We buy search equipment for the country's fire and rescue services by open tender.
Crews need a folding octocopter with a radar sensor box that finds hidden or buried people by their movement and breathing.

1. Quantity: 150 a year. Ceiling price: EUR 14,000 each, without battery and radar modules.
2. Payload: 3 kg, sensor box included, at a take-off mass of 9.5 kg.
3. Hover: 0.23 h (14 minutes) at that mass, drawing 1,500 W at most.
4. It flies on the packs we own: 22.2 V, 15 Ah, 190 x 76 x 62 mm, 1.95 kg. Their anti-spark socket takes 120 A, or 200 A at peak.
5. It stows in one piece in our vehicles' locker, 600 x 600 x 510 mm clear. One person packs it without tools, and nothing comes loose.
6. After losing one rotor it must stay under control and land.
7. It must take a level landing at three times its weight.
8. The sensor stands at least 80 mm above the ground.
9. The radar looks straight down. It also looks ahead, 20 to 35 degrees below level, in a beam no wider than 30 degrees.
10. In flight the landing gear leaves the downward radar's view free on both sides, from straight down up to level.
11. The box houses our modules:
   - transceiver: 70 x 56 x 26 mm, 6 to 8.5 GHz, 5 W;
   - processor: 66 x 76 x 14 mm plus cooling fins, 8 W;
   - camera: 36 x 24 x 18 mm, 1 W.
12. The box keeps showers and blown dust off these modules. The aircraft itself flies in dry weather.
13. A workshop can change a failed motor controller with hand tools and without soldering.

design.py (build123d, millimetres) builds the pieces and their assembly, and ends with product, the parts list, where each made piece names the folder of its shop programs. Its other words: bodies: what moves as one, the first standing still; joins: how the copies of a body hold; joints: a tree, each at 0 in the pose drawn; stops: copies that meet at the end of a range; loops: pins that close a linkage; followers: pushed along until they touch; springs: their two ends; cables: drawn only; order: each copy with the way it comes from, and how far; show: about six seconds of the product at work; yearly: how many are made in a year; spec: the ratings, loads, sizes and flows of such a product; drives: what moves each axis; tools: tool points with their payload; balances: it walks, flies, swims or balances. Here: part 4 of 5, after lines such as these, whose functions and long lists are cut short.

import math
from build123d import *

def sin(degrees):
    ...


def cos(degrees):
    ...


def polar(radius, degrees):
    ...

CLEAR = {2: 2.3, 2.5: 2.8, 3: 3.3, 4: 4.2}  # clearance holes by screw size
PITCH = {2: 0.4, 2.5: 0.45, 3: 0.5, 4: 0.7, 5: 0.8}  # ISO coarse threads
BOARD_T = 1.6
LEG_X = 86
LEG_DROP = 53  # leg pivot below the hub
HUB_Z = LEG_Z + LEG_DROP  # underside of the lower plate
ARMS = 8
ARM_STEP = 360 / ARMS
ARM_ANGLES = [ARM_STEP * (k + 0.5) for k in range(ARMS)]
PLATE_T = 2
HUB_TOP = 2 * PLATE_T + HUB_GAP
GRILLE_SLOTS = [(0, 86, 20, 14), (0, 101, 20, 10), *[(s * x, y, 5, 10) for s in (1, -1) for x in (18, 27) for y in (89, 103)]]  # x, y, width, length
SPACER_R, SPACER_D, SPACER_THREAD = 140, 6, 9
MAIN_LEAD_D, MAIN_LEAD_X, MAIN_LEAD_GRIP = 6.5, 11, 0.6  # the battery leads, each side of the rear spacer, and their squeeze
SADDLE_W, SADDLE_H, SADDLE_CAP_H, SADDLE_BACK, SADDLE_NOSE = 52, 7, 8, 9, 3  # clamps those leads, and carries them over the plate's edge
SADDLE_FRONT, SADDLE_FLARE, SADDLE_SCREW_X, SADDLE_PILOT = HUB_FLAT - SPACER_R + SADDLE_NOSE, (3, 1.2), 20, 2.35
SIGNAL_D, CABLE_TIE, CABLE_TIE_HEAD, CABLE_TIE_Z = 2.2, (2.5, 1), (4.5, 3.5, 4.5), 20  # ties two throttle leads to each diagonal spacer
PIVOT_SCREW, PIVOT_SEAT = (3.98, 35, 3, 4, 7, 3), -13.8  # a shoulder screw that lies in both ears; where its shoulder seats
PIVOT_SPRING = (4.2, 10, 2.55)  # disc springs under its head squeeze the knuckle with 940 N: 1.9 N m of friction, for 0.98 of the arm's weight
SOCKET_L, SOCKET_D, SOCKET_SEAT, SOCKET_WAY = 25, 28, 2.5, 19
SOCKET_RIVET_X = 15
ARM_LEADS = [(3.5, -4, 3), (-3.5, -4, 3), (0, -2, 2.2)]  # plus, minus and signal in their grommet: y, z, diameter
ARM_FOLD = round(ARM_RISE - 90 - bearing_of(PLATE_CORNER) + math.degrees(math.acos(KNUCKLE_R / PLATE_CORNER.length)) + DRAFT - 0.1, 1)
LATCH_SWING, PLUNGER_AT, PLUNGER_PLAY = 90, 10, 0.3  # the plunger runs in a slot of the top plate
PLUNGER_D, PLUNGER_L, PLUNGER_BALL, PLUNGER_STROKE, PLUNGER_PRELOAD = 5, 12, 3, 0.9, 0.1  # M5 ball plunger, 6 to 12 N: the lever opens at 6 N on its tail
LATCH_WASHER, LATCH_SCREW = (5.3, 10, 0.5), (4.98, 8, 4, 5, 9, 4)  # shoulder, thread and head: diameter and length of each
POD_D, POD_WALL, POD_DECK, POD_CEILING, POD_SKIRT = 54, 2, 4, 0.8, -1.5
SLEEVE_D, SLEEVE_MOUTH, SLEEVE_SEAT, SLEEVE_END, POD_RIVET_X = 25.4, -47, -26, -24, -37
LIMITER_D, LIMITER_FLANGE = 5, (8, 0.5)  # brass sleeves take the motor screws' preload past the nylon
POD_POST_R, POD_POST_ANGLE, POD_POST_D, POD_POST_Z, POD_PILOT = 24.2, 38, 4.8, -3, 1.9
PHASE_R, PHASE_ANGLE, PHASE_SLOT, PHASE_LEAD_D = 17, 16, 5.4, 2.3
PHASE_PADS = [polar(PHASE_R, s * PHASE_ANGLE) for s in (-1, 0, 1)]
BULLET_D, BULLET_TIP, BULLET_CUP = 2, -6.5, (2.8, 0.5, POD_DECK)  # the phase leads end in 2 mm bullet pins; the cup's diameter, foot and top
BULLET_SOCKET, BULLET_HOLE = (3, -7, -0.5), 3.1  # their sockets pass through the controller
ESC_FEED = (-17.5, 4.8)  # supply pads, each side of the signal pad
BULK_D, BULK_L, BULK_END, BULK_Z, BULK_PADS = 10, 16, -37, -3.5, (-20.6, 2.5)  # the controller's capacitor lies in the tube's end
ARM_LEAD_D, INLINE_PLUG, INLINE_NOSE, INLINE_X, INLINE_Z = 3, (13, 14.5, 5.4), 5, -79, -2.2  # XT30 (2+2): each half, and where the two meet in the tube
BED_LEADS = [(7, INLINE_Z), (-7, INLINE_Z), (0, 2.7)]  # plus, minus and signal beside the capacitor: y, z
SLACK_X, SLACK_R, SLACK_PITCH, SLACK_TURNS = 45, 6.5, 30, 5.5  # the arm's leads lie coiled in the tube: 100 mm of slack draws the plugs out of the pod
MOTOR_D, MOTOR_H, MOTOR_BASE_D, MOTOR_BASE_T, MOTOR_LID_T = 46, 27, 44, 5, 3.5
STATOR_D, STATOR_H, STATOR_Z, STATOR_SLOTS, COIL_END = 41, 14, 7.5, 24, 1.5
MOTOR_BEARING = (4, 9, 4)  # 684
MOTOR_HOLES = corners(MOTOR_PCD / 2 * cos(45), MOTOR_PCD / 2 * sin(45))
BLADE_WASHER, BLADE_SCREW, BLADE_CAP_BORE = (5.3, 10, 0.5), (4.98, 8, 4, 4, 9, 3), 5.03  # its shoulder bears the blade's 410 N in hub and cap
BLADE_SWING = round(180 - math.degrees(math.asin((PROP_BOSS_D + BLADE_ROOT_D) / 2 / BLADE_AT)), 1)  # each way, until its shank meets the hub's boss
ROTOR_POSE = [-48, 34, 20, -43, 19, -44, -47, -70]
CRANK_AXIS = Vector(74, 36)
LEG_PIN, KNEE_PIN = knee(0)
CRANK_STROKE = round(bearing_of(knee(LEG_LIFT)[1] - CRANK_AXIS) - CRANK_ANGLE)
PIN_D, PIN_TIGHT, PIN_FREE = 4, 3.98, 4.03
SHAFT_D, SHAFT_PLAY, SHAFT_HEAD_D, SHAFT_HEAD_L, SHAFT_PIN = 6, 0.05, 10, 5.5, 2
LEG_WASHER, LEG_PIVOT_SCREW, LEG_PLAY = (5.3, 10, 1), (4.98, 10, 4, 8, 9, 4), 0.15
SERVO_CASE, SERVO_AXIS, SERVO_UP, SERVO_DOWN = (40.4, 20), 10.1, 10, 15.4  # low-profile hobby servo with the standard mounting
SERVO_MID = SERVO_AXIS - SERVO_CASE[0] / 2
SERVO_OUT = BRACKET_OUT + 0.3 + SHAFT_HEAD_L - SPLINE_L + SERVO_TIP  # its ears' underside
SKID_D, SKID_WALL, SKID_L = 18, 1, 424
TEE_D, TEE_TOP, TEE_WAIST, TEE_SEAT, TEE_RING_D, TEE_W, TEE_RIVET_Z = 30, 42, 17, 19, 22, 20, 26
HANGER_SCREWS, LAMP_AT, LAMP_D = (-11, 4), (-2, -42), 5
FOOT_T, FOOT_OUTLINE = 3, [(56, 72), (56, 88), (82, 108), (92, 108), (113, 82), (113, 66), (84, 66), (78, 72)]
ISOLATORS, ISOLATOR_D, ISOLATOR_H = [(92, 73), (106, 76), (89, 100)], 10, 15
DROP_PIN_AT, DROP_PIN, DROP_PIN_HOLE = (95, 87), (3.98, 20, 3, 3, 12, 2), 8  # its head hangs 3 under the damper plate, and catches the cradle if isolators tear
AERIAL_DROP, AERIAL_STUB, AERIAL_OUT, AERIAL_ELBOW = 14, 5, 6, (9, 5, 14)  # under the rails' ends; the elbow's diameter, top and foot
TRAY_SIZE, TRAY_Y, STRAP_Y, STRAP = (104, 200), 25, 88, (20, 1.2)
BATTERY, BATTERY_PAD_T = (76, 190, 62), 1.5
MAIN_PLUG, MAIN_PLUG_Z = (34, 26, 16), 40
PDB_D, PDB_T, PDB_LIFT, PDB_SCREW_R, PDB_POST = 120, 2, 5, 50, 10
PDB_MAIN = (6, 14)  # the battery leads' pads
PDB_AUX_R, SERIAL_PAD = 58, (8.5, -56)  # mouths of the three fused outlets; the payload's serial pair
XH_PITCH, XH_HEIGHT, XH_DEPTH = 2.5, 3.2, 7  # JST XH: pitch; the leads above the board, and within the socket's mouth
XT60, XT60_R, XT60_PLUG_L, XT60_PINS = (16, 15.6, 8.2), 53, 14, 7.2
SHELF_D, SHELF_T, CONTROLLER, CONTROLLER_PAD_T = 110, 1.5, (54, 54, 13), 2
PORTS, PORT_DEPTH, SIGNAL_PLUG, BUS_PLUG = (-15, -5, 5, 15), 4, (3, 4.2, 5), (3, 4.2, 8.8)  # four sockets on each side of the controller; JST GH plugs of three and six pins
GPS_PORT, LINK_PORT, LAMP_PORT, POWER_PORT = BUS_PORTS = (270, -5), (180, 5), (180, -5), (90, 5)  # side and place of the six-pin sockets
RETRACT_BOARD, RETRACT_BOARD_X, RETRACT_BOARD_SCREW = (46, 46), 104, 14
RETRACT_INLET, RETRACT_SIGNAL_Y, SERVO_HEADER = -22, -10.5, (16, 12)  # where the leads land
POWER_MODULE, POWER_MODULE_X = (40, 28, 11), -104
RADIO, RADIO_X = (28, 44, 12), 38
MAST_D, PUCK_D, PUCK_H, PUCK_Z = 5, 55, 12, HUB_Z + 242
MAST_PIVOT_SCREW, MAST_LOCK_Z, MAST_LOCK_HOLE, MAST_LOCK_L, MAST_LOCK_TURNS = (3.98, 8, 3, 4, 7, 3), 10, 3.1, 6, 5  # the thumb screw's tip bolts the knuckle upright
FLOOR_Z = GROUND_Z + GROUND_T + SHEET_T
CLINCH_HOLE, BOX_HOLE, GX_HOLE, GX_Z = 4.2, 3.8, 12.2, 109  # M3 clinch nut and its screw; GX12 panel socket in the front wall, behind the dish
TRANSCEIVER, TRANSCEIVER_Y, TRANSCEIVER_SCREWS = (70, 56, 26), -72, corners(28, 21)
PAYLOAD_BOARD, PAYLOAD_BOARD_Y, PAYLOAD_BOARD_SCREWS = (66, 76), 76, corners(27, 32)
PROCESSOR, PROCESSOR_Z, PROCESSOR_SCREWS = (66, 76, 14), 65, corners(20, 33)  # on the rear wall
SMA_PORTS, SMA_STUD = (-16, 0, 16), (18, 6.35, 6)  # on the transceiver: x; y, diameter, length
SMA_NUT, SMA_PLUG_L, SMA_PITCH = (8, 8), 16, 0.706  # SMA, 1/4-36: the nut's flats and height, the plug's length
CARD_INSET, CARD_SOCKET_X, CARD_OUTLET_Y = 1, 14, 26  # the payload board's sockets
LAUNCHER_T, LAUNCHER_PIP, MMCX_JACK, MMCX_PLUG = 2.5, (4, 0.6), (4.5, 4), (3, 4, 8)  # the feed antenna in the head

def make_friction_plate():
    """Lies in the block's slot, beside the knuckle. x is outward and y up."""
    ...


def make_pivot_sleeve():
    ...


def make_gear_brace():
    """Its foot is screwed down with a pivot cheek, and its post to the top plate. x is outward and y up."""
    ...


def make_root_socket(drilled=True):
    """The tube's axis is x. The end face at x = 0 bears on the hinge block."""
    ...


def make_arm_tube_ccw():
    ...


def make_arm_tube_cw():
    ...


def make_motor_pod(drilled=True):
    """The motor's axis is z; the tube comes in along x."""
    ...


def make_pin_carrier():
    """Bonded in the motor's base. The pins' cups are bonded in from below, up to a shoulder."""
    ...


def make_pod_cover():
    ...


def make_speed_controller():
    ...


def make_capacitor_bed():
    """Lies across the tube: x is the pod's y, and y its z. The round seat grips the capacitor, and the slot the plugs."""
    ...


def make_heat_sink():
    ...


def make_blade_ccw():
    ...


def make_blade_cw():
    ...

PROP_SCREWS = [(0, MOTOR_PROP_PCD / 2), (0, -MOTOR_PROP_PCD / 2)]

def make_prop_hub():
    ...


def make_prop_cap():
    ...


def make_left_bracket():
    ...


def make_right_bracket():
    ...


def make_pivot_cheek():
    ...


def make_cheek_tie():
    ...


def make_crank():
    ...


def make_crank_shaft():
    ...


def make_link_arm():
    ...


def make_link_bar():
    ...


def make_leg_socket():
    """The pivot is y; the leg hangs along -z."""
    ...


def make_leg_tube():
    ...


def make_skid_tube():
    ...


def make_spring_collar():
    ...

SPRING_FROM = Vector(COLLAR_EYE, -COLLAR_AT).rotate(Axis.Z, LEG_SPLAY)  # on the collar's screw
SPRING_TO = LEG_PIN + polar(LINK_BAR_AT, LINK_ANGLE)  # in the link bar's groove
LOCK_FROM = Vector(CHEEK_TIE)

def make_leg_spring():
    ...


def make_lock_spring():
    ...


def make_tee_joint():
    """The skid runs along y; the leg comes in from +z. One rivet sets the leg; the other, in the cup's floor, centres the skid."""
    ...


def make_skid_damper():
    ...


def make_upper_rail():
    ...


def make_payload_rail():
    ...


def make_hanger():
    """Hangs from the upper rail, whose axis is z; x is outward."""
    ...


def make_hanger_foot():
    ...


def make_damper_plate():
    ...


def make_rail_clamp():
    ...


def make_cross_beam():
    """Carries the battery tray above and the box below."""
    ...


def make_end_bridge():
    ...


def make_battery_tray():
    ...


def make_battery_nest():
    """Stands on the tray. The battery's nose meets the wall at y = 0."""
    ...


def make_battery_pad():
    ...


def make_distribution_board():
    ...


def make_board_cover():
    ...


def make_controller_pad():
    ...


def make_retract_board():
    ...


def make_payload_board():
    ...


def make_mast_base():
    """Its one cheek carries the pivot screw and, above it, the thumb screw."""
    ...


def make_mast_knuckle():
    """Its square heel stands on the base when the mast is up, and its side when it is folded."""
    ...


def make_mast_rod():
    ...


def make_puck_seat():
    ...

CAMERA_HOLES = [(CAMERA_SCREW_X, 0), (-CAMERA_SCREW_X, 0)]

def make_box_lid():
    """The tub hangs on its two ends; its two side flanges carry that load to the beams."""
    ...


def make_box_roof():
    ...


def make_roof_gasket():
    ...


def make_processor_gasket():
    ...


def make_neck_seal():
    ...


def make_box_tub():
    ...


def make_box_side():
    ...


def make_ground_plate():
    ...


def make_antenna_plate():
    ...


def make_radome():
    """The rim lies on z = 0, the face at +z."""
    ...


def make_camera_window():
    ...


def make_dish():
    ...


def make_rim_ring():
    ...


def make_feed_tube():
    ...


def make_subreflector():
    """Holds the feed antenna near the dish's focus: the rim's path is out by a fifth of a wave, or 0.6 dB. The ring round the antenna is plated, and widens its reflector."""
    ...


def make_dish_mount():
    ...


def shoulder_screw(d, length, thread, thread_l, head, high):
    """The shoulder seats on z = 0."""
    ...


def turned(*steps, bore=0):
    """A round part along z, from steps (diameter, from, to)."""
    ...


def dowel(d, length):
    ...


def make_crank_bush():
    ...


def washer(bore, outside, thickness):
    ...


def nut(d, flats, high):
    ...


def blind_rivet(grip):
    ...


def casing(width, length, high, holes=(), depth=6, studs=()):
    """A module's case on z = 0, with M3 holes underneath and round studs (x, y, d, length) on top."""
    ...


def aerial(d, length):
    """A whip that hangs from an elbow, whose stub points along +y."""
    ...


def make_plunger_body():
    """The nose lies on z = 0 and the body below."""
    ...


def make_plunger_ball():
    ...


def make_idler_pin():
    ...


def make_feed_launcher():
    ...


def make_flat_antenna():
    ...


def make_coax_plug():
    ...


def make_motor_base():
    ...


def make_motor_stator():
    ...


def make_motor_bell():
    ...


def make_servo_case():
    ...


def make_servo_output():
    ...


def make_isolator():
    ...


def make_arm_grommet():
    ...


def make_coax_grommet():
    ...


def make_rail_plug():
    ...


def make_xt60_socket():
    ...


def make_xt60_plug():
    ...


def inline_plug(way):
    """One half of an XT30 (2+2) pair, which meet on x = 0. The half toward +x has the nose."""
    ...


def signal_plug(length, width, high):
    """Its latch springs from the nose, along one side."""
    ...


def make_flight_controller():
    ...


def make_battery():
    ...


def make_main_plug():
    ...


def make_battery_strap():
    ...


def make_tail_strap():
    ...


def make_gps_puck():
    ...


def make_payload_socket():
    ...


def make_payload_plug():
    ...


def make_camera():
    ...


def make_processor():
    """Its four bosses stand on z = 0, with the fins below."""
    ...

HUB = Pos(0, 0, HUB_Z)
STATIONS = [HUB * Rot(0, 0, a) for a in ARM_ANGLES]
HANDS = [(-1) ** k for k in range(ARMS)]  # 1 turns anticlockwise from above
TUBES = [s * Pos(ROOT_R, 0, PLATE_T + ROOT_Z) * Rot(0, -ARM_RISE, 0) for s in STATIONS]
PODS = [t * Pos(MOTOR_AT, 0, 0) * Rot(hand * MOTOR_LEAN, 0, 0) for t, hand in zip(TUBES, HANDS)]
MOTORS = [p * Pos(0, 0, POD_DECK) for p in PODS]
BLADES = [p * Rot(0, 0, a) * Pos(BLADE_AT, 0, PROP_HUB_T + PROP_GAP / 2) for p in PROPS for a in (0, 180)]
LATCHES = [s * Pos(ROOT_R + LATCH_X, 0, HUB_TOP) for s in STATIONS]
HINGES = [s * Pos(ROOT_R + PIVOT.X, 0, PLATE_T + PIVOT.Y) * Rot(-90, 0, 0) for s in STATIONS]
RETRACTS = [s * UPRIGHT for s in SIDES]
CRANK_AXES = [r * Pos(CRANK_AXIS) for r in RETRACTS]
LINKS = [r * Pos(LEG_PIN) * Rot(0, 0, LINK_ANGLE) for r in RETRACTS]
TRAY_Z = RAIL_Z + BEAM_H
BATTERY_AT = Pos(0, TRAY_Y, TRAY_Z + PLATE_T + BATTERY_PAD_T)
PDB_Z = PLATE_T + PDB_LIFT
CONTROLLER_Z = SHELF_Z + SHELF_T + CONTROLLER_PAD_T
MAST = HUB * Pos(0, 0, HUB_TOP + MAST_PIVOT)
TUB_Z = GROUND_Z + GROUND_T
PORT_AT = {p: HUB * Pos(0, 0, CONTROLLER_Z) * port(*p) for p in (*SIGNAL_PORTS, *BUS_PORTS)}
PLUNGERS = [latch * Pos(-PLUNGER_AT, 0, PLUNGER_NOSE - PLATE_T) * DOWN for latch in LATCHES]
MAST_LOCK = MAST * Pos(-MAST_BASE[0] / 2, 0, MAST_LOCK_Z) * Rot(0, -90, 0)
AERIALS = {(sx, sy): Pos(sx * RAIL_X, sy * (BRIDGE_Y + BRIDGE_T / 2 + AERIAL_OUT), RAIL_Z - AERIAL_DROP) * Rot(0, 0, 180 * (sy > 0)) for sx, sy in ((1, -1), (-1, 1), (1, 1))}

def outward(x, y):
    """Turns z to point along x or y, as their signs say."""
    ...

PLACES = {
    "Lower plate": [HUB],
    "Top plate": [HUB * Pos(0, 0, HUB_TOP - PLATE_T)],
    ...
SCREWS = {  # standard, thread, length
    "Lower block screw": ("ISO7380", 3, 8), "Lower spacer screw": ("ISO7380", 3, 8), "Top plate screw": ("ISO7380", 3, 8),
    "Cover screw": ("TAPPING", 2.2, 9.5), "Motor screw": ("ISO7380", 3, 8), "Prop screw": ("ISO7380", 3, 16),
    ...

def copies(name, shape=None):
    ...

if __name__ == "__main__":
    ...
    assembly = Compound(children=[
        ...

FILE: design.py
        *copies("Latch washer", washer(*LATCH_WASHER)),  # Latch washer
        *copies("Latch screw", shoulder_screw(*LATCH_SCREW)),  # Latch screw
        *copies("Plunger body", make_plunger_body()),  # Plunger body
        *copies("Plunger ball", make_plunger_ball()),  # Plunger ball
        *copies("Root socket", make_root_socket()),  # Root socket
        *copies("Arm grommet", make_arm_grommet()),  # Arm grommet
        *copies("Pivot screw", shoulder_screw(*PIVOT_SCREW)),  # Pivot screw
        *copies("Pivot spring", washer(*PIVOT_SPRING)),  # Pivot spring
        *copies("Pivot sleeve", make_pivot_sleeve()),  # Pivot sleeve
        *copies("Friction plate", make_friction_plate()),  # Friction plate
        *copies("Arm tube CCW", make_arm_tube_ccw()),  # Arm tube CCW
        *copies("Arm tube CW", make_arm_tube_cw()),  # Arm tube CW
        *copies("Root rivet", blind_rivet(3.85)),  # Root rivet
        *copies("Pod rivet", blind_rivet(2.7)),  # Pod rivet
        *copies("Motor pod", make_motor_pod()),  # Motor pod
        *copies("Speed controller", make_speed_controller()),  # Speed controller
        *copies("Heat sink", make_heat_sink()),  # Heat sink
        *copies("Phase socket", turned(BULLET_SOCKET, bore=BULLET_D - 0.03)),  # Phase socket
        *copies("Phase pin", turned(BULLET_CUP, (BULLET_D, BULLET_TIP, BULLET_CUP[1]))),  # Phase pin
        *copies("Pin carrier", make_pin_carrier()),  # Pin carrier
        *copies("Controller plug", inline_plug(1)),  # Controller plug
        *copies("Harness plug", inline_plug(-1)),  # Harness plug
        *copies("Capacitor bed", make_capacitor_bed()),  # Capacitor bed
        *copies("Bulk capacitor", dowel(BULK_D, BULK_L)),  # Bulk capacitor
        *copies("Pod cover", make_pod_cover()),  # Pod cover
        *copies("Cover screw"),  # Cover screw
        *copies("Motor base", make_motor_base()),  # Motor base
        *copies("Motor stator", make_motor_stator()),  # Motor stator
        *copies("Motor bearing", washer(*MOTOR_BEARING)),  # Motor bearing
        *copies("Motor bell", make_motor_bell()),  # Motor bell
        *copies("Motor sleeve", turned((LIMITER_D + 0.04, 0, POD_DECK - POD_CEILING), (LIMITER_FLANGE[0], -LIMITER_FLANGE[1], 0), bore=CLEAR[3])),  # Motor sleeve
        *copies("Motor screw"),  # Motor screw
        *copies("Prop hub", make_prop_hub()),  # Prop hub
        *copies("Prop cap", make_prop_cap()),  # Prop cap
        *copies("Prop screw"),  # Prop screw
        *copies("Blade CCW", make_blade_ccw()),  # Blade CCW
        *copies("Blade CW", make_blade_cw()),  # Blade CW
        *copies("Lower blade washer", washer(*BLADE_WASHER)),  # Lower blade washer
        *copies("Upper blade washer", washer(*BLADE_WASHER)),  # Upper blade washer
        *copies("Blade screw", shoulder_screw(*BLADE_SCREW)),  # Blade screw
        *copies("Left bracket", make_left_bracket()),  # Left bracket
        *copies("Right bracket", make_right_bracket()),  # Right bracket
        *copies("Bracket screw"),  # Bracket screw
        *copies("Pivot cheek", make_pivot_cheek()),  # Pivot cheek
        *copies("Gear brace", make_gear_brace()),  # Gear brace
        *copies("Cheek screw"),  # Cheek screw
        *copies("Cheek tie", make_cheek_tie()),  # Cheek tie
        *copies("Tie screw"),  # Tie screw
        *copies("Crank bush", make_crank_bush()),  # Crank bush
        *copies("Crank", make_crank()),  # Crank
        *copies("Crank shaft", make_crank_shaft()),  # Crank shaft
        *copies("Crank pin", turned((SHAFT_PIN + 0.04, 0, 10), bore=1.2)),  # Crank pin
        *copies("Idler pin", make_idler_pin()),  # Idler pin
        *copies("Servo case", make_servo_case()),  # Servo case
        *copies("Servo output", make_servo_output()),  # Servo output
        *copies("Servo screw"),  # Servo screw
        *copies("Link arm", make_link_arm()),  # Link arm
        *copies("Link bar", make_link_bar()),  # Link bar
        *copies("Knee pin", dowel(PIN_D, 60)),  # Knee pin
        *copies("Leg pin", dowel(PIN_D, 50)),  # Leg pin
        *copies("Leg socket", make_leg_socket()),  # Leg socket
        *copies("Leg washer", washer(*LEG_WASHER)),  # Leg washer
        *copies("Leg pivot screw", shoulder_screw(*LEG_PIVOT_SCREW)),  # Leg pivot screw
        *copies("Leg tube", make_leg_tube()),  # Leg tube
        *copies("Leg rivet", blind_rivet(3.5)),  # Leg rivet
        *copies("Spring collar", make_spring_collar()),  # Spring collar
        *copies("Collar screw"),  # Collar screw
        *copies("Leg spring", make_leg_spring()),  # Leg spring
        *copies("Lock spring", make_lock_spring()),  # Lock spring
        *copies("Tee joint", make_tee_joint()),  # Tee joint
        *copies("Skid tube", make_skid_tube()),  # Skid tube
        *copies("Skid rivet", blind_rivet(TEE_SEAT - SKID_D / 2 + SKID_WALL)),  # Skid rivet
        *copies("Skid damper", make_skid_damper()),  # Skid damper
        *copies("Upper rail", make_upper_rail()),  # Upper rail
        *copies("Hanger", make_hanger()),  # Hanger
        *copies("Hanger screw"),  # Hanger screw
        *copies("Status lamp", turned((5.8, 0, 1), (LAMP_D, 1, 8.6))),  # Status lamp
        *copies("Hanger foot", make_hanger_foot()),  # Hanger foot
        *copies("Foot screw"),  # Foot screw
        *copies("Isolator", make_isolator()),  # Isolator
        *copies("Isolator screw"),  # Isolator screw
        *copies("Drop pin", shoulder_screw(*DROP_PIN)),  # Drop pin
        *copies("Damper plate", make_damper_plate()),  # Damper plate
        *copies("Rail clamp", make_rail_clamp()),  # Rail clamp
        *copies("Clamp screw"),  # Clamp screw
        *copies("Payload rail", make_payload_rail()),  # Payload rail
        *copies("Rail plug", make_rail_plug()),  # Rail plug
        *copies("Cross beam", make_cross_beam()),  # Cross beam
        *copies("Beam screw"),  # Beam screw
        *copies("End bridge", make_end_bridge()),  # End bridge
        *copies("Control aerial", aerial(4, 40)),  # Control aerial
        *copies("Link aerial", aerial(6, 130)),  # Link aerial
        *copies("Battery tray", make_battery_tray()),  # Battery tray
        *copies("Tray screw"),  # Tray screw
        *copies("Battery nest", make_battery_nest()),  # Battery nest
        *copies("Nest screw"),  # Nest screw
        *copies("Battery pad", make_battery_pad()),  # Battery pad
        *copies("Battery", make_battery()),  # Battery
        *copies("Battery strap", make_battery_strap()),  # Battery strap
        *copies("Tail strap", make_tail_strap()),  # Tail strap
        *copies("Main plug", make_main_plug()),  # Main plug
        *copies("Board spacer", washer(3.2, 6, PDB_LIFT)),  # Board spacer
        *copies("Distribution board", make_distribution_board()),  # Distribution board
        *copies("Board post", washer(3, 6, PDB_POST)),  # Board post
        *copies("Board screw"),  # Board screw
        *copies("Arm socket", make_xt60_socket()),  # Arm socket
        *copies("Arm plug", make_xt60_plug()),  # Arm plug
        *copies("Board cover", make_board_cover()),  # Board cover
        *copies("Post screw"),  # Post screw
        *copies("Lower post screw"),  # Lower post screw
        *copies("Retract board", make_retract_board()),  # Retract board
        *copies("Controller pad", make_controller_pad()),  # Controller pad
        *copies("Flight controller", make_flight_controller()),  # Flight controller
        *copies("Signal plug", signal_plug(*SIGNAL_PLUG)),  # Signal plug
        *copies("Bus plug", signal_plug(*BUS_PLUG)),  # Bus plug
        *copies("Power module", casing(*POWER_MODULE)),  # Power module
        *copies("Receiver", casing(*RADIO)),  # Receiver
        *copies("Data link", casing(*RADIO)),  # Data link
        *copies("Mast base", make_mast_base()),  # Mast base
        *copies("Mast screw"),  # Mast screw
        *copies("Mast knuckle", make_mast_knuckle()),  # Mast knuckle
        *copies("Mast pivot screw", shoulder_screw(*MAST_PIVOT_SCREW)),  # Mast pivot screw
        *copies("Thumb screw", turned((3, -MAST_LOCK_L, 0), (6, 0, 5), (12, 5, 7.5))),  # Thumb screw
        *copies("Mast rod", make_mast_rod()),  # Mast rod
        *copies("Puck seat", make_puck_seat()),  # Puck seat
        *copies("GPS puck", make_gps_puck()),  # GPS puck
        *copies("Box roof", make_box_roof()),  # Box roof
        *copies("Roof gasket", make_roof_gasket()),  # Roof gasket
        *copies("Box lid", make_box_lid()),  # Box lid
        *copies("Lid screw"),  # Lid screw
        *copies("Payload socket", make_payload_socket()),  # Payload socket
        *copies("Socket nut", nut(12, 14, 2)),  # Socket nut
        *copies("Payload plug", make_payload_plug()),  # Payload plug
        *copies("Box tub", make_box_tub()),  # Box tub
        *copies("Box side", make_box_side()),  # Box side
        *copies("Clinch nut", turned((CLINCH_HOLE, -0.9, 0), (6.3, 0, 1.5), bore=3)),  # Clinch nut
        *copies("Lower box screw"),  # Lower box screw
        *copies("Upper box screw"),  # Upper box screw
        *copies("Ground plate", make_ground_plate()),  # Ground plate
        *copies("Coax grommet", make_coax_grommet()),  # Coax grommet
        *copies("Payload post", washer(3, 6, PDB_POST)),  # Payload post
        *copies("Floor screw"),  # Floor screw
        *copies("Neck screw"),  # Neck screw
        *copies("Payload board", make_payload_board()),  # Payload board
        *copies("Card screw"),  # Card screw
        *copies("Processor", make_processor()),  # Processor
        *copies("Processor gasket", make_processor_gasket()),  # Processor gasket
        *copies("Processor screw"),  # Processor screw
        *copies("Transceiver", casing(*TRANSCEIVER, TRANSCEIVER_SCREWS, studs=[(x, *SMA_STUD) for x in SMA_PORTS])),  # Transceiver
        *copies("Coax plug", make_coax_plug()),  # Coax plug
        *copies("Camera", make_camera()),  # Camera
        *copies("Antenna plate", make_antenna_plate()),  # Antenna plate
        *copies("Antenna plate screw"),  # Antenna plate screw
        *copies("Neck seal", make_neck_seal()),  # Neck seal
        *copies("Flat antenna", make_flat_antenna()),  # Flat antenna
        *copies("Radome", make_radome()),  # Radome
        *copies("Camera window", make_camera_window()),  # Camera window
        *copies("Radome screw"),  # Radome screw
        *copies("Dish mount", make_dish_mount()),  # Dish mount
        *copies("Mount screw"),  # Mount screw
        *copies("Dish", make_dish()),  # Dish
        *copies("Rim ring", make_rim_ring()),  # Rim ring
        *copies("Rim screw"),  # Rim screw
        *copies("Feed tube", make_feed_tube()),  # Feed tube
        *copies("Feed launcher", make_feed_launcher()),  # Feed launcher
        *copies("Feed plug", turned((MMCX_PLUG[0], 0, MMCX_JACK[1] - 1), (MMCX_PLUG[1], -MMCX_PLUG[2], 0))),  # Feed plug
        *copies("Feed screw"),  # Feed screw
        *copies("Subreflector", make_subreflector()),  # Subreflector
    ])


# ======== The product ========
def names(*pieces):
    return [f"{piece}-{n + 1}" for piece in pieces for n in range(len(PLACES[piece]))]


def share(k, count, *pieces):
    """The copies that belong to the k-th of so many like limbs."""
    return [copy for piece in pieces for per in [len(PLACES[piece]) // count] for copy in names(piece)[k * per:(k + 1) * per]]


def handed(piece, k):
    return share(k // 2, ARMS // 2, f"{piece} {'CCW' if HANDS[k] > 0 else 'CW'}")


def place_of(copy):
    piece, _, n = copy.rpartition("-")
    return PLACES[piece][int(n) - 1]


def point(frame, *p):
    return [round(v, 3) for v in (frame * Pos(*p or (0, 0, 0))).position]


def way(frame, *d):
    return [round(v, 6) for v in ((frame * Pos(*d)).position - frame.position).normalized()]


def made(material, finish, folder=None, **more):
    return {"folder": folder, "material": material, "finish": finish, **more}


def bought(name, material, finish, grams, **more):
    return {"bought": name, "material": material, "finish": finish, "grams": grams, **more}


def thread(d, start, end, x=0, y=0, male=False, pitch=None):
    return {"male": male, "d": d, "pitch": pitch or PITCH[d], "from": [x, y, start], "to": [x, y, end]}


LAMINATE, ALLOY, SHEET_ALLOY, NYLON = "phenolic laminate", "aluminium 6061-T6", "aluminium 5052-H32", "PA6-GF30"
CARBON, ANODISED, MOULDED, OLIVE, WHITE = "#232421 plastic", "#35352f anodised aluminium", "#2e2e2a plastic", "#4c4d37 paint", "#e2e2e0 paint"
MOTOR = "brushless outrunner motor 4114, 400 KV, 500 W, 24 slots, 22 poles, shaft 4"
SERVO = "retract servo, low profile, steel gears, 180 deg, 2.4 N m at 6 V, 2.4 A"
GX_SOCKET = "round panel socket M12 x 1 with nut, 6 pins, 3 A"
PLUNGER = "ball plunger M5 x 12, slot, steel, 6 to 12 N"
POST = bought("aluminium round spacer M3 x 10, threaded, outside 6", "aluminium", "plain aluminium", 0.61, threads=[thread(3, 0, PDB_POST)])

PIECES = {
    **{name: made(LAMINATE, CARBON) for name in ("Lower plate", "Top plate", "Arm tube CCW", "Arm tube CW", "Leg tube", "Skid tube", "Upper rail", "Payload rail", "Damper plate", "Battery tray", "Board cover")},
    **{name: made(ALLOY, ANODISED) for name in ("Hinge block", "Hub spacer", "Left bracket", "Right bracket", "Pivot cheek", "Cheek tie", "Crank", "Link arm", "Link bar", "Leg socket", "Spring collar", "Hanger",
                                                 "Hanger foot", "Rail clamp", "Cross beam", "End bridge", "Mast base", "Mast knuckle", "Prop hub", "Prop cap", "Gear brace", "Tee joint")},
    **{name: made(NYLON, MOULDED) for name in ("Latch lever", "Root socket", "Motor pod", "Pod cover", "Blade CCW", "Blade CW")},
    **{name: made("FR4", "green") for name in ("Distribution board", "Retract board", "Payload board")},
    "Speed controller": made("FR4", "black plastic"),
    "Heat sink": made(SHEET_ALLOY, ANODISED),
    "Crank shaft": made("stainless steel 303", "stainless steel"),
    "Leg spring": made("spring steel", "zinc steel"),
    "Lock spring": made("spring steel", "zinc steel"),
    "Battery nest": made("PA12", MOULDED),
    "Capacitor bed": made("foam", "dark grey foam"),
    "Skid damper": made("rubber EPDM", "#2e2e2a rubber"),
    "Battery pad": made("rubber EPDM", "black rubber"),
    "Controller pad": made("foam", "dark grey foam"),
    "Mast rod": made("aluminium 7075-T6", "aluminium"),
    "Puck seat": made(ALLOY, "aluminium"),
    "Box lid": made(SHEET_ALLOY, OLIVE),
    "Box tub": made(SHEET_ALLOY, OLIVE),
    "Box side": made(SHEET_ALLOY, OLIVE),
    "Ground plate": made(SHEET_ALLOY, "#1e1e1e paint"),
    "Antenna plate": made(SHEET_ALLOY, WHITE),
    "Radome": made("PA12", "#e2e2e0 plastic"),
    "Camera window": made("acrylic", "#1a1a1a plastic"),
    "Dish mount": made("PA12", MOULDED),
    "Dish": made(SHEET_ALLOY, WHITE),
    "Rim ring": made(SHEET_ALLOY, WHITE),
    "Feed tube": made(ALLOY, WHITE),
    "Subreflector": made("ABS", WHITE),
    **{name: made("PA12", MOULDED) for name in ("Lead saddle", "Lead clamp", "Pin carrier")},
    "Friction plate": made("stainless steel 304", "stainless steel"),
    "Pivot sleeve": made("stainless steel 303", "stainless steel"),
    "Box roof": made(SHEET_ALLOY, OLIVE),
    **{name: made("foam", "dark grey foam") for name in ("Roof gasket", "Processor gasket", "Neck seal")},
    **{name: {"bought": f"{kind} {'M' * (kind != 'TAPPING')}{d}x{length}", "finish": "stainless steel" if kind == "TAPPING" or name == "Radome screw" else "blackened steel"} for name, (kind, d, length) in SCREWS.items()},
    "Latch washer": bought("wave spring 5.3 x 10, strip 0.2, free height 1.1, 40 N at 0.5", "spring steel", "blackened steel", 0.09),
    "Plunger body": bought(PLUNGER, "mild steel", "blackened steel", 1.4, threads=[thread(PLUNGER_D, -PLUNGER_L, 0, male=True)]),
    "Plunger ball": bought(PLUNGER, "hardened steel", "hardened steel", 0.11),
    "Pivot screw": bought("short-thread shoulder screw 4 x 35, M3 x 4, 12.9", "alloy steel 12.9", "blackened steel", 4.5, threads=[thread(3, -0.5, -PIVOT_SCREW[3], male=True)]),
    "Pivot spring": bought("stack of four disc springs 10 x 4.2 x 0.6, two parallel pairs in series, free height 2.9, 940 N at 2.55", "spring steel", "blackened steel", 1.2),
    "Motor sleeve": bought("flanged compression limiter for M3, knurled, 3.3 x 5 x 3.2, flange 8", "brass", "brass", 0.48),
    "Phase pin": bought("bullet pin 2 mm with solder cup, 25 A", "brass, gold plated", "brass", 0.3),
    "Phase socket": bought("through-board bullet socket 2 mm, 25 A", "brass, gold plated", "brass", 0.22),
    "Controller plug": bought("XT30 (2+2) cable plug, keyed, 2 poles of 15 A, 30 A peak, and 2 signal pins", "pa6 and brass", "black plastic", 1.5),
    "Harness plug": bought("XT30 (2+2) cable socket, keyed, 2 poles of 15 A, 30 A peak, and 2 signal pins", "pa6 and brass", "black plastic", 1.3),
    "Cable tie": bought("cable tie 2.5 x 100, nylon, 80 N", "pa66", "black plastic", 0.2, flexible=True),
    "Mast pivot screw": bought("short-thread shoulder screw 4 x 8, M3 x 4, 12.9", "alloy steel 12.9", "blackened steel", 1.8, threads=[thread(3, -0.5, -MAST_PIVOT_SCREW[3], male=True)]),
    "Drop pin": bought("wide-head shoulder screw 4 x 20, M3 x 3, head 12", "stainless steel", "blackened steel", 3.8, threads=[thread(3, -0.5, -DROP_PIN[3], male=True)]),
    "Bulk capacitor": bought("hybrid polymer capacitor 470 uF 35 V, 10 x 16, 5 A of ripple, on leads", "aluminium", "aluminium", 1.9),
    "Arm grommet": bought("rubber strain-relief grommet 19, gripping three leads", "rubber EPDM", "black rubber", 0.7),
    "Coax grommet": bought("split rubber grommet for a 6 mm hole, panel 3.2, bore 2.6", "rubber EPDM", "black rubber", 0.25),
    "Latch screw": bought("short-thread shoulder screw 5 x 8, M4 x 5, 12.9", "alloy steel 12.9", "blackened steel", 3.5, threads=[thread(4, -0.7, -LATCH_SCREW[3], male=True)]),
    "Blade screw": bought("short-thread shoulder screw 5 x 8, M4 x 4, low head, 12.9", "alloy steel 12.9", "blackened steel", 3, threads=[thread(4, -0.7, -BLADE_SCREW[3], male=True)]),
    "Leg pivot screw": bought("shoulder screw 5 x 10, M4, 12.9", "alloy steel 12.9", "blackened steel", 4, threads=[thread(4, -2, -LEG_PIVOT_SCREW[3], male=True)]),
    "Root rivet": bought("blind rivet ISO 15977 3 x 8", "aluminium", "aluminium", 0.35, set=True),
    "Pod rivet": bought("blind rivet ISO 15977 3 x 6", "aluminium", "aluminium", 0.3, set=True),
    "Leg rivet": bought("blind rivet ISO 15977 3 x 8", "aluminium", "aluminium", 0.35, set=True),
    "Skid rivet": bought("blind rivet ISO 15977 3 x 16", "aluminium", "aluminium", 0.5, set=True),
    "Motor base": bought(MOTOR, "aluminium 7075", ANODISED, 18, threads=[thread(3, 0, MOTOR_BASE_T, x, y) for x, y in MOTOR_HOLES]),
    "Motor stator": bought(MOTOR, "copper on silicon steel", "copper", 86),
    "Motor bearing": bought(MOTOR, "bearing steel", "steel", 1),
    "Motor bell": bought(MOTOR, "aluminium and steel", "#4a4a44 paint", 52, threads=[thread(3, MOTOR_H, MOTOR_H - MOTOR_LID_T, x, y) for x, y in PROP_SCREWS]),
    "Lower blade washer": bought("thin ptfe thrust washer 5.3 x 10 x 0.5", "ptfe", "white plastic", 0.05),
    "Upper blade washer": bought("light wave spring 5.3 x 10, strip 0.15, free height 1.2, 20 N at 0.5", "spring steel", "blackened steel", 0.06),
    "Crank bush": bought("flanged plain bush 6 x 8 x 4, flange 12, plastic", "filled pa6 with solid lubricant", "dark grey plastic", 0.22),
    "Crank pin": bought("spring pin ISO 8752 2 x 10", "spring steel", "blackened steel", 0.16),
    "Servo case": bought(SERVO, "aluminium and pa6", "#3a3d42 plastic", 62),
    "Servo output": bought(SERVO, "steel", "steel", 2),
    "Knee pin": {"bought": "ISO2338 4x60"},
    "Idler pin": bought("dowel pin with drawing thread ISO 8735 6 x 16", "hardened steel", "steel", 3),
    "Leg pin": {"bought": "ISO2338 4x50"},
    "Leg washer": bought("ptfe washer M5, 5.3 x 10 x 1", "ptfe", "white plastic", 0.12),
    "Status lamp": bought("three-colour status lamp 5 mm on a four-core lead, 5 V 60 mA", "epoxy", "orange plastic", 0.4),
    "Isolator": bought("bonded silicone ball isolator 13 x 15 M3, stud 4 mm and tapped hole", "silicone on steel plates", "#3a3a36 plastic", 3.2, threads=[thread(3, 0, 5), thread(3, ISOLATOR_H, ISOLATOR_H + FOOT_T + 1, male=True)]),
    "Rail plug": bought("domed rubber bung for a 10 mm bore, head 12", "rubber EPDM", "#2e2e2a rubber", 1.1),
    "Battery": bought("lithium polymer battery pack 6S 22.2 V 15 Ah 25C, with 200 A fuse, protection board, thermistor and anti-spark socket", "lithium polymer cells", "#1c1e22 plastic", 1950),
    "Battery strap": bought("hook-and-loop battery strap 20 x 350", "fabric", "black fabric", 8, flexible=True),
    "Tail strap": bought("hook-and-loop battery strap 20 x 650", "fabric", "black fabric", 14, flexible=True),
    "Main plug": bought("anti-spark battery plug, 2 poles, 8 mm contacts, 120 A continuous, 200 A peak", "pa6 and brass", "black plastic", 36),
    "Board spacer": bought("nylon spacer sleeve M3 x 5, outside 6", "pa6", "white plastic", 0.12),
    "Board post": POST,
    "Payload post": POST,
    "Arm socket": bought("XT60PW board socket, 2 poles, 30 A, 60 A peak", "pa6 and brass", "yellow plastic", 4),
    "Arm plug": bought("XT60 cable plug, 2 poles, 30 A, 60 A peak", "pa6 and brass", "yellow plastic", 3.5),
    "Flight controller": bought("flight controller with inertial unit and barometer, 8 motor outputs, JST GH sockets, 5 V 3 W", "aluminium", "aluminium", 90),
    "Signal plug": bought("three-pin signal plug JST GH, 1.25 pitch, keyed and latching", "pa6 and brass", "white plastic", 0.2),
    "Bus plug": bought("six-pin signal plug JST GH, 1.25 pitch, keyed and latching", "pa6 and brass", "white plastic", 0.35),
    "Power module": bought("power module 6S to 5 V 3 A, with voltage sensing", "aluminium", "aluminium", 28),

    "Receiver": bought("radio control receiver 2.4 GHz, two aerial leads, 5 V 0.5 W", "ABS", "black plastic", 16),
    "Data link": bought("telemetry data link 868 MHz, one aerial lead, 5 V 2 W", "aluminium", "dark grey plastic", 28),
    "Control aerial": bought("sleeve dipole aerial 2.4 GHz, with elbow and coaxial lead", "TPE on brass", "black plastic", 4),
    "Link aerial": bought("sleeve dipole aerial 868 MHz, with elbow and coaxial lead", "TPE on brass", "black plastic", 9),
    "Thumb screw": bought("knurled thumb screw DIN 464 M3 x 6", "stainless steel", "blackened steel", 3.6, threads=[thread(3, 0, -MAST_LOCK_L, male=True)]),
    "GPS puck": bought("GPS and compass module, 55 mm, 5 V 0.5 W", "ABS", "white plastic", 36),
    "Payload socket": bought(GX_SOCKET, "zinc alloy, nickel plated", "nickel", 6.3, threads=[thread(12, 0, 9.5, male=True, pitch=1)]),
    "Socket nut": bought(GX_SOCKET, "brass, nickel plated", "nickel", 1, threads=[thread(12, 0, 2, pitch=1)]),
    "Payload plug": bought("round cable plug M12 x 1, keyed, 6 contacts, 3 A", "zinc alloy, nickel plated", "nickel", 12.7, threads=[thread(12, 3.5, 8.5, pitch=1)]),
    "Clinch nut": {"bought": "CLINCH M3"},
    "Processor": bought("signal processor module, cased, on a finned heat sink, 5 V 8 W", "FR4 and aluminium", ANODISED, 110, threads=[thread(3, 0, 6, x, y) for x, y in PROCESSOR_SCREWS]),
    "Transceiver": bought("ultra-wideband radar transceiver, 6 to 8.5 GHz, 3 SMA ports, 12 V 5 W", "aluminium", "aluminium", 160,
                          threads=[thread(3, 0, 6, x, y) for x, y in TRANSCEIVER_SCREWS] + [thread(SMA_STUD[1], TRANSCEIVER[2], TRANSCEIVER[2] + SMA_STUD[2], x, SMA_STUD[0], True, SMA_PITCH) for x in SMA_PORTS]),
    "Coax plug": bought("SMA cable plug, straight, for RG316", "brass, gold plated", "brass", 2.5, threads=[thread(SMA_STUD[1], 0, SMA_STUD[2] - 1, pitch=SMA_PITCH)]),
    "Feed plug": bought("MMCX snap-on cable plug, straight, for RG316", "brass, gold plated", "brass", 0.8),
    "Camera": bought("low-light camera module with microphone, 5 V 1 W", "aluminium", "black plastic", 30, threads=[thread(3, 0, 6, x, y) for x, y in CAMERA_HOLES]),
    "Flat antenna": bought("ultra-wideband patch antenna 54 x 56, 6 to 8.5 GHz, self-adhesive, MMCX jack", "FR4", "copper", 18),
    "Feed launcher": bought("ultra-wideband bow-tie feed antenna on its reflector, 26 mm, 6 to 8.5 GHz, MMCX jack", "ceramic laminate", WHITE, 4),
}
for piece, entry in PIECES.items():
    if "folder" in entry:
        entry["folder"] = piece.lower().replace(" ", "_")

BODIES, JOINS, JOINTS, STOPS, LOOPS, DRIVES, SPRINGS, FOLLOWERS = {"frame": ["Lower plate-1"]}, [], [], [], [], [], [], []


def hinge(name, on, frame, between=None, **more):
    """A joint about a frame's z. between: the two copies that meet at each end of its range."""
    JOINTS.append({"name": name, "type": "hinge", "on": on, "moves": name, "at": point(frame), "axis": way(frame, 0, 0, 1), **more})
    STOPS.extend({"joint": name, "at": at, "between": pair} for at, pair in zip(more.get("range", ()), between or ()) if pair)


def join(how, *pairs):
    JOINS.extend([a, b, how] for a, b in pairs)


def stowed(k):
    """Before an arm folds: its latch is open, and both blades lie along it."""
    return {f"latch {k + 1}": LATCH_SWING, f"rotor {k + 1}": 90 - ROTOR_POSE[k], f"blade {k + 1}a": 90, f"blade {k + 1}b": -90}


for k in range(ARMS):
    n, (arm_tube,), blades = k + 1, handed("Arm tube", k), handed("Blade", k)
    arm, rotor, latch, detent = f"arm {n}", f"rotor {n}", f"latch {n}", f"detent {n}"
    BODIES[arm] = [arm_tube, *share(k, ARMS, "Root socket", "Arm grommet", "Root rivet", "Pod rivet", "Motor pod", "Speed controller", "Heat sink", "Capacitor bed", "Bulk capacitor", "Pod cover", "Cover screw",
                                    "Phase socket", "Phase pin", "Pin carrier", "Controller plug", "Harness plug", "Motor base", "Motor stator", "Motor bearing", "Motor sleeve", "Motor screw")]
    BODIES[rotor] = share(k, ARMS, "Motor bell", "Prop hub", "Prop cap", "Prop screw", "Lower blade washer", "Upper blade washer", "Blade screw")
    BODIES[latch], BODIES[detent] = [f"Latch lever-{n}", f"Plunger body-{n}"], [f"Plunger ball-{n}"]
    join("glue", (arm_tube, f"Root socket-{n}"), (arm_tube, f"Motor pod-{n}"))
    join("glue", (f"Heat sink-{n}", f"Speed controller-{n}"))  # with an adhesive that passes heat and insulates
    join("solder", (f"Arm socket-{n}", "Distribution board-1"))
    join("press", (f"Arm plug-{n}", f"Arm socket-{n}"), (f"Arm grommet-{n}", f"Root socket-{n}"), (f"Controller plug-{n}", f"Harness plug-{n}"), *[(copy, f"Motor pod-{n}") for copy in share(k, ARMS, "Motor sleeve")])
    for bed, held in zip(share(k, ARMS, "Capacitor bed"), share(k, ARMS, "Bulk capacitor", "Controller plug")):
        join("press", (bed, arm_tube), (held, bed))
    join("glue", (f"Pin carrier-{n}", f"Motor base-{n}"))
    for pin, socket in zip(share(k, ARMS, "Phase pin"), share(k, ARMS, "Phase socket")):
        join("glue", (pin, f"Pin carrier-{n}"))
        join("solder", (socket, f"Speed controller-{n}"))
        join("press", (pin, socket))
    hinge(latch, "frame", LATCHES[k], [[f"Plunger body-{n}", "Top plate-1"]] * 2, range=[0, LATCH_SWING], holds_by=[f"Plunger ball-{n}", f"Hinge block-{n}"])
    JOINTS.append({"name": detent, "type": "slide", "on": latch, "moves": detent, "at": point(PLUNGERS[k]), "axis": [0, 0, 1], "range": [-PLUNGER_PRELOAD, PLUNGER_STROKE - PLUNGER_PRELOAD]})
    FOLLOWERS.append({"joint": detent, "between": [f"Plunger ball-{n}", f"Hinge block-{n}"], "toward": -1})
    hinge(arm, "frame", HINGES[k], [[f"Root socket-{n}", f"Hinge block-{n}"], [f"Root socket-{n}", "Lower plate-1"]], range=[0, ARM_FOLD], after=stowed(k), holds_by=[f"Latch lever-{n}", f"Root socket-{n}"])
    hinge(rotor, arm, MOTORS[k])
    DRIVES.append({"joint": rotor, "by": [f"Motor stator-{n}", f"Motor bell-{n}"], "rated": 0.35, "peak": 0.5, "speed": 8880 * 6, "brake": False})
    for j, copy in enumerate(blades):
        name = f"blade {n}{'ab'[j]}"
        BODIES[name] = [copy]
        hinge(name, rotor, BLADES[2 * k + j], [[copy, f"Prop hub-{n}"]] * 2, range=[-BLADE_SWING, BLADE_SWING], holds_by=[f"Upper blade washer-{2 * k + j + 1}", copy])

for k, side in enumerate(("left", "right")):
    n, frame = k + 1, RETRACTS[k]
    leg, crank, link = f"{side} leg", f"{side} crank", f"{side} link"
    BODIES[leg] = share(k, 2, "Leg socket", "Leg pin", "Leg washer", "Leg pivot screw", "Leg tube", "Leg rivet", "Spring collar", "Collar screw", "Tee joint", "Skid tube", "Skid rivet", "Skid damper")
    BODIES[crank] = share(k, 2, "Crank", "Crank shaft", "Crank pin", "Idler pin", "Servo output", "Knee pin")
    BODIES[link] = share(k, 2, "Link arm", "Link bar")
    hinge(crank, "frame", CRANK_AXES[k], [[f"Crank-{n}", f"Pivot cheek-{2 * n}"]], range=[0, CRANK_STROKE], lifted=True)
    hinge(link, crank, frame * Pos(KNEE_PIN))
    hinge(leg, "frame", frame)
    LOOPS.append({"between": [link, leg], "at": point(LINKS[k]), "axis": way(frame, 0, 0, 1)})
    DRIVES.append({"joint": crank, "by": [f"Servo case-{n}", f"Servo output-{n}"], "rated": 0.8, "peak": 2.4, "speed": 400, "brake": False})
    SPRINGS.append({"copy": f"Leg spring-{n}", "from": [leg, point(frame, *SPRING_FROM)], "to": [link, point(frame, *SPRING_TO)]})
    SPRINGS.append({"copy": f"Lock spring-{n}", "from": ["frame", point(frame, *LOCK_FROM)], "to": [link, point(frame, *SPRING_TO)]})
    join("press", (f"Knee pin-{n}", f"Crank-{n}"), (f"Idler pin-{n}", f"Crank-{n}"), (f"Leg pin-{n}", f"Leg socket-{n}"), (f"Crank pin-{n}", f"Crank-{n}"), (f"Crank pin-{n}", f"Crank shaft-{n}"), (f"Servo output-{n}", f"Crank shaft-{n}"))
    join("press", *[(copy, f"Link bar-{n}") for copy in share(k, 2, "Link arm")], *[(copy, f"{side.title()} bracket-1") for copy in share(k, 2, "Crank bush")], *[(copy, f"Skid tube-{n}") for copy in share(k, 2, "Skid damper")])
    join("glue", (f"Leg tube-{n}", f"Leg socket-{n}"), (f"Leg tube-{n}", f"Tee joint-{n}"), (f"Skid tube-{n}", f"Tee joint-{n}"))
    join("glue", *[(copy, f"Upper rail-{n}") for copy in share(k, 2, "Pivot cheek")], *[(copy, f"Payload rail-{n}") for copy in names("End bridge")])
    join("clamp", (f"Spring collar-{n}", f"Leg tube-{n}"), *[(copy, f"Payload rail-{n}") for copy in names("Cross beam")])


def rail_under(copy):
    spot = place_of(copy).position
    return f"{'Upper' if spot.Z > TRAY_Z else 'Payload'} rail-{1 if spot.X > 0 else 2}"


join("clamp", *[(copy, rail_under(copy)) for copy in names("Hanger", "Rail clamp")])
join("press", *[(copy, rail_under(copy)) for copy in names("Rail plug")], *zip(names("Clinch nut"), ["Box tub-1"] * 4 + ["Box lid-1"] * 4))
join("press", ("Main plug-1", "Battery-1"))
join("glue", ("Subreflector-1", "Feed tube-1"), ("Feed launcher-1", "Subreflector-1"), ("Control aerial-1", "End bridge-2"), ("Control aerial-2", "End bridge-1"), ("Link aerial-1", "End bridge-1"))
join("glue", ("Battery pad-1", "Battery tray-1"), ("Controller pad-1", "Board cover-1"), ("Flight controller-1", "Controller pad-1"), ("Power module-1", "Lower plate-1"), ("Receiver-1", "Top plate-1"), ("Data link-1", "Top plate-1"))
join("glue", ("Mast rod-1", "Mast knuckle-1"), ("Mast rod-1", "Puck seat-1"), ("GPS puck-1", "Puck seat-1"), ("Camera window-1", "Radome-1"), ("Status lamp-1", "Hanger-3"), *[(copy, "Antenna plate-1") for copy in names("Flat antenna")])
join("glue", ("Roof gasket-1", "Box roof-1"), ("Processor gasket-1", "Processor-1"), ("Neck seal-1", "Ground plate-1"))
join("tie", *zip(names("Cable tie"), names("Hub spacer")[1::2]))
join("snap", *zip(names("Feed plug"), names("Feed launcher", "Flat antenna")), *[(copy, "Box tub-1") for copy in names("Coax grommet")])
join("tie", *[(copy, "Battery-1") for copy in names("Battery strap", "Tail strap")])  # they close with hook and loop
HUB_PLUGS, BOX_PLUGS = names("Signal plug") + names("Bus plug")[:len(BUS_PORTS)], names("Bus plug")[len(BUS_PORTS):]
join("snap", *[(copy, "Flight controller-1") for copy in HUB_PLUGS], *[(copy, "Processor-1") for copy in BOX_PLUGS])
BODIES["mast"] = names("Mast knuckle", "Mast rod", "Puck seat", "GPS puck")
BODIES["mast lock"], MAST_FREE = names("Thumb screw"), 360 * MAST_LOCK_TURNS
hinge("mast lock", "frame", MAST_LOCK, type="screw", pitch=PITCH[3], range=[0, 360 * (MAST_LOCK_L / PITCH[3] + 1)], comes_out=True)
hinge("mast", "frame", MAST * outward(-1, 0), [["Mast knuckle-1", "Mast base-1"]] * 2, range=[0, 90], after={"mast lock": MAST_FREE}, holds_by=["Thumb screw-1", "Mast knuckle-1"])

# ---- Supply and signals ----
# 22.2 V: battery, 180 A peak, 63 A in hover, behind its own 200 A fuse; the anti-spark main plug is the isolator; two 8 AWG leads, clamped at the hub's edge, to the distribution board. Motors are disarmed by radio.
#   eight arm sockets, 22 A peak each, each behind a 40 A fuse, 16 AWG pairs to XT30 (2+2) plugs at the speed controllers; three outlets with 3 A fuses: power module, retract board, payload.
#   Each speed controller has 470 uF at its inlet and a 2.5 milliohm shunt: it holds its motor to 22 A and trips at 40 A.
# 5 V: power module, 3 A, on doubled pins to the flight controller, whose plugs all latch, and from there on three-pin leads to the receiver, and on six-pin leads to the GPS and compass (5 V, ground, TX, RX, SDA, SCL),
#   the data link (5 V, ground, TX, RX, CTS, RTS) and the status lamp (5 V and three colours).
# Radio: control at 2.4 GHz on two aerials at opposite corners under the cradle; telemetry at 868 MHz on a third.
# 6 V: retract board, 5 A: the two servos, 2.4 A each at stall; they hold the raised legs under power. Its controller runs on 3.3 V, the level of the flight controller's signals.
# 12 V and 5 V: payload board, 1 A and 2 A: transceiver; processor and camera.
# Rotors 1 to 8: each motor on three bullet pins in the speed controller under it, which takes its pulses from the flight controller. No encoders or brakes.
#   The controller is wired on the bench; with its cover off it pulls off the pins, and its capacitor and plug follow it out of the tube.
# Legs: each servo on a three-core lead from the retract board, which takes its pulses from the flight controller and measures each servo's current on a shunt.
#   Its teach button runs each crank on to its stop and stores the pulse at which the current rises. Only that rise at that pulse counts as locked, is reported back and cuts the 6 V;
#   a rise anywhere else is a jam: the servo backs off and tries again, and the flight controller is not told that it may land.
# Radar: coaxial leads from the transceiver to the dish's feed and the two flat antennas; results go by the umbilical's serial pair to the flight controller and data link.
CABLES = []
RED, BLACK, GREY = "red rubber", "black rubber", "grey rubber"
X, Y, Z = Vector(1, 0, 0), Vector(0, 1, 0), Vector(0, 0, 1)
FLOOR = Pos(0, 0, FLOOR_Z)
LEAD_D, COAX_D, UMBILICAL_D = 1.8, 2.5, 4.5
PDB_TOP, RETRACT_TOP, PORT_Z = PDB_Z + PDB_T, PLATE_T + PDB_POST + BOARD_T, CONTROLLER_Z + CONTROLLER[2] / 2
OUTLET_R, INLET_X = PDB_AUX_R - XH_DEPTH, RETRACT_BOARD_X + RETRACT_INLET + XH_DEPTH


def via(frame, *stations, body="frame"):
    """Stations (x, y, z, heading) in a frame."""
    return [[body, point(frame, x, y, z), way(frame, *heading)] for x, y, z, heading in stations]


def cable(d, finish, *runs):
    CABLES.append({"d": d, "finish": finish, "through": [station for run in runs for station in run]})


def from_port(side, y):
    return via(PORT_AT[side, y], (SIGNAL_PLUG[0], 0, 0, X))


def coiled(start, end):
    """Stations of a lead's slack in the arm tube, between two angles about its axis."""
    turn = 360 * SLACK_TURNS + (end - start - 360 * SLACK_TURNS + 180) % 360 - 180
    length, steps = SLACK_PITCH * SLACK_TURNS, round(turn / 60)
    angles = [start + turn * n / steps for n in range(steps + 1)]
    return [(SLACK_X + length * n / steps, SLACK_R * cos(a), SLACK_R * sin(a), Vector(length / SLACK_R / math.radians(turn), -sin(a), cos(a))) for n, a in enumerate(angles)]


INLINE_LEADS, SLACK_ANGLES = (4.5, -4.5, 0), [(10, 300), (250, 130), (130, 30)]  # plus, minus and signal: at the plugs, and at the coil's two ends
for k, angle in enumerate(ARM_ANGLES):
    arm, bow, side = f"arm {k + 1}", 25, 90 * round(angle / 90)
    s, tie = 1 if angle > side else -1, polar(SPACER_R, ARM_STEP / 2) + polar((SPACER_D + SIGNAL_D) / 2, ARM_STEP / 2 - 90)
    loop = [(62, 2, PORT_Z + 2, (1, 0.3, 0.1)), (96, 27, 35, (1, 0.7, 0)), (tie.X - 7, tie.Y - 5, 33, (1, 0.7, -0.3)), (tie.X, tie.Y, CABLE_TIE_Z + 3, (0, 0, -1)), (tie.X, tie.Y, CABLE_TIE_Z - 3, (0, 0, -1)),
            (tie.X - 3, tie.Y - 10, 6, (-0.3, -1, 0)), (106, 21, 6, (-1, -0.6, 0)), (96, 8, 18, (0, -0.6, 1)), (112, 1, 33, (1, 0, 0.1)), (148, 0, 34, (1, 0, 0)), (174, 0, 25, (1, 0, 0))]
    in_hub = [via(STATIONS[k], (XT60_R + XT60[0] / 2 + XT60_PLUG_L, pole * XT60_PINS / 2, PDB_TOP + XT60[2] / 2, X), (110, pole * bow, 31, X), (142, -pole * 8, 12 - 5 * pole, X), (172, pole * 4, 22, X + Z / 4)) for pole in (1, -1)]
    in_hub.append(from_port(side % 360, s * PORTS[-1]) + via(STATIONS[k], *[(x, s * y, z, Vector(dx, s * dy, dz)) for x, y, z, (dx, dy, dz) in loop]))  # the bows, and the loop past the tie, pay out when the arm folds
    for start, (y, z, d), angles, at_plug, bedded, pad, finish in zip(in_hub, ARM_LEADS, SLACK_ANGLES, INLINE_LEADS, BED_LEADS, (ESC_FEED[1], -ESC_FEED[1], 0), (RED, BLACK, GREY)):
        cable(d, finish, start, via(TUBES[k], (-1, y, z, X), (SOCKET_SEAT + 1, y, z, X), (SOCKET_RIVET_X, y, z, X), *coiled(*angles), body=arm), via(PODS[k], (INLINE_X - INLINE_PLUG[0], at_plug, INLINE_Z, X), body=arm))
        cable(d, finish, via(PODS[k], (INLINE_X + INLINE_PLUG[0], at_plug, INLINE_Z, X), (BULK_END - BULK_L, *bedded, X), (BULK_END, *bedded, X), (ESC_FEED[0] - 6, pad, POD_POST_Z + d / 2, X), (ESC_FEED[0], pad, POD_POST_Z + d / 2, X), body=arm))
    for y, finish in ((BULK_PADS[1], RED), (-BULK_PADS[1], BLACK)):
        cable(1, finish, via(PODS[k], (BULK_END, y, BULK_Z, X), (SLEEVE_END, y, POD_POST_Z + 0.6, X), (BULK_PADS[0], y, POD_POST_Z + 0.5, X), body=arm))
    for spot in PHASE_PADS:
        cable(PHASE_LEAD_D, BLACK, via(PODS[k], (spot.X, spot.Y, POD_DECK + STATOR_Z - COIL_END, -Z), (spot.X, spot.Y, BULLET_CUP[2], -Z), body=arm))

PLUG_Y, PLUG_Z, PLUG_LOOP_Y = TRAY_Y + BATTERY[1] / 2 + MAIN_PLUG[1], BATTERY_AT.position.Z + MAIN_PLUG_Z - HUB_Z, 170
for s, finish in ((1, RED), (-1, BLACK)):  # the loop behind the clamp takes the cradle's travel, and lets the plug swing aside
    top, x, level = PDB_TOP + MAIN_LEAD_D / 2, s * MAIN_LEAD_X, PLATE_T + SADDLE_H
    turn = (level - PLUG_Z) / 2
    loop = [(s * 7 + (x - s * 7) * a / 180, PLUG_LOOP_Y + turn * sin(a), level - turn - turn * cos(a), Y * cos(a) + Z * sin(a)) for a in range(0, 181, 30)]
    cable(MAIN_LEAD_D, finish, via(HUB, (s * 7, PLUG_Y, PLUG_Z, Y), *loop, (x, SPACER_R + SADDLE_FRONT, level, -Y), (x, SPACER_R - SADDLE_BACK, level, -Y),
                                   (s * PDB_MAIN[0], PDB_D / 2 + 10, top, -Y), (s * PDB_MAIN[0], PDB_MAIN[1], top, -Y)))
    y, z = s * XH_PITCH / 2, PDB_TOP + XH_HEIGHT
    cable(LEAD_D, finish, via(HUB, (OUTLET_R, y, z, X), (INLET_X, y, RETRACT_TOP + XH_HEIGHT, X)))
    cable(LEAD_D, finish, via(HUB, (-OUTLET_R, -y, z, -X), (POWER_MODULE_X + POWER_MODULE[0] / 2, -y, z - 3, -X)))

for side, y in ((0, 5), LINK_PORT):  # receiver and data link, up through the top plate's windows
    edge = RADIO_X + RADIO[0] / 2
    cable(SIGNAL_D, BLACK, from_port(side, y), via(HUB * Rot(0, 0, side), (edge + 5, 4, PORT_Z, X), (edge + 14, 3, HUB_TOP - 2, Z), (edge + 5, 2, HUB_TOP + 7, -X), (edge, 2, HUB_TOP + 7, -X)))
for (sx, sy), radio_x in zip(AERIALS, (RADIO_X, RADIO_X, -RADIO_X)):  # the aerials' leads, down through both plates' windows and along the battery
    over = [(0, sy * 46, HUB_TOP + 2 + sx * 0.9, sx * X)] * (sx * radio_x < 0)
    cable(LEAD_D, BLACK, via(HUB, (radio_x, sy * RADIO[1] / 2, HUB_TOP + 6, sy * Y), *over, (sx * 46, sy * 48, HUB_TOP + 8, sx * X + sy * Y), (sx * 58, sy * 58, HUB_TOP - 2, -Z), (sx * 58, sy * 58, 0, -Z),
                             (sx * 49, sy * 70, -24, sy * Y - Z), (sx * 49, sy * 132, -60, sy * Y - Z / 2), (sx * 50, sy * 152, -84, -Z)),
          via(AERIALS[sx, sy], (sx * sy * AERIAL_ELBOW[0] / 2, 0, 0, -sx * sy * X)))
cable(SIGNAL_D, BLACK, from_port(*POWER_PORT), via(HUB, (-22, 52, PORT_Z + 6, -X), (-62, 36, PORT_Z - 2, -X - Y), (POWER_MODULE_X + 14, 10, PORT_Z, -X - Y - Z), (POWER_MODULE_X + 6, 5, PLATE_T + POWER_MODULE[2], -Z)))
cable(SIGNAL_D, GREY, from_port(0, -5), via(HUB, (50, -6, PORT_Z, X), (INLET_X, RETRACT_SIGNAL_Y, RETRACT_TOP + XH_HEIGHT, X)))

SERVO_END, SERVO_LEAD_Y, SERVO_LEAD_Z = LEG_X + CRANK_AXIS.X + SERVO_MID - SERVO_CASE[0] / 2, SERVO_OUT + SERVO_DOWN - 5, CRANK_AXIS.Y - LEG_DROP
HEADER_X = RETRACT_BOARD_X + SERVO_HEADER[0]
SERVO_WAYS = {
    1: [(108, SERVO_LEAD_Y, SERVO_LEAD_Z, -X), (95, 66, 0, Z), (102, 54, 11, X / 2 - Y)],
    -1: [(-108, SERVO_LEAD_Y, SERVO_LEAD_Z, X), (-95, 66, -3, Z), (-84, 66, 6, X), (0, 80, 5, X), (60, 50, 5, X - Y), (74, 0, 5, -Y), (100, -42, 8, X)]}
for s, stations in SERVO_WAYS.items():
    for pin, finish in ((-1, GREY), (0, RED), (1, BLACK)):  # pulse, plus, minus
        x = HEADER_X + pin * XH_PITCH
        cable(LEAD_D, finish, via(HUB, (s * SERVO_END, SERVO_LEAD_Y + pin * LEAD_D, SERVO_LEAD_Z, -s * X)), via(HUB * Pos(pin * 1.3, pin * 1.3, 0), *stations),
              via(HUB, (x, s * 26, 26, Z / 2 - s * Y), (x, s * SERVO_HEADER[1], RETRACT_TOP + 4, -Z)))
LAMP = PLACES["Status lamp"][0].position - Vector(0, 0, HUB_Z)
cable(SIGNAL_D, BLACK, from_port(*LAMP_PORT), via(HUB, (-66, -2, 22, -X - Y), (-72, -36, 22, -Y), (-66, -56, 3, -Z), (-63, -58, -38, -Z), (LAMP.X, LAMP.Y + 5, LAMP.Z, -Y), (*LAMP, -Y)))

PUCK = PLACES["GPS puck"][0]
cable(COAX_D, BLACK, via(PUCK, (0, -PUCK_D / 2 - 5, 3.5, -Y), (0, -PUCK_D / 2 - 13, -4.5, -Z), (0, -PUCK_D / 2 - 5, -12.5, Y), (0, -16, -14, Y - Z / 3), (0, -4, -36, -Z), (0, -4, -155, -Z), body="mast"),  # the loop on the plate pays out when the mast folds
      via(HUB, (4, -22, HUB_TOP + 14, X / 2 - Y - Z), (28, -46, HUB_TOP + 3, -Y), (10, -62, HUB_TOP + 9, -X), (-4, -72, HUB_TOP - 2, -Z), (-5, -62, PORT_Z, Y)), via(PORT_AT[GPS_PORT], (BUS_PLUG[0], 0, 0, -X)))

GX_LEVEL, GRILLE_Y = TUB_Z + GX_Z - HUB_Z, -GRILLE_SLOTS[1][1]
cable(UMBILICAL_D, BLACK, via(PLACES["Payload plug"][0], (0, 0, 30, Z)),  # up behind the dish and the end bridge, and through the grille
      via(HUB, (0, -171, GX_LEVEL + 17, Z), (0, -152, GX_LEVEL + 34, Y), (0, -133, GX_LEVEL + 53, Z), (0, -117, -45, Y + Z * 1.5), (0, GRILLE_Y, -3, Z), (0, GRILLE_Y + 18, 15, Y), (0, -OUTLET_R, PDB_TOP + XH_HEIGHT, Y)))
cable(LEAD_D, GREY, from_port(270, 5), via(HUB, (8, -62, PORT_Z, -Y), (SERIAL_PAD[0], -71.5, PORT_Z - 9.5, -Z), (SERIAL_PAD[0], -62, PDB_TOP + LEAD_D / 2, Y), (*SERIAL_PAD, PDB_TOP + LEAD_D / 2, Y)))

CARD_TOP, CARD_FRONT, CARD_OUTLET = PDB_POST + BOARD_T, PAYLOAD_BOARD_Y - PAYLOAD_BOARD[1] / 2, PAYLOAD_BOARD_Y + CARD_OUTLET_Y
RADAR_BACK, SMA_Y, SMA_Z = TRANSCEIVER_Y + TRANSCEIVER[1] / 2, TRANSCEIVER_Y + SMA_STUD[0], TRANSCEIVER[2] + 1 + SMA_PLUG_L
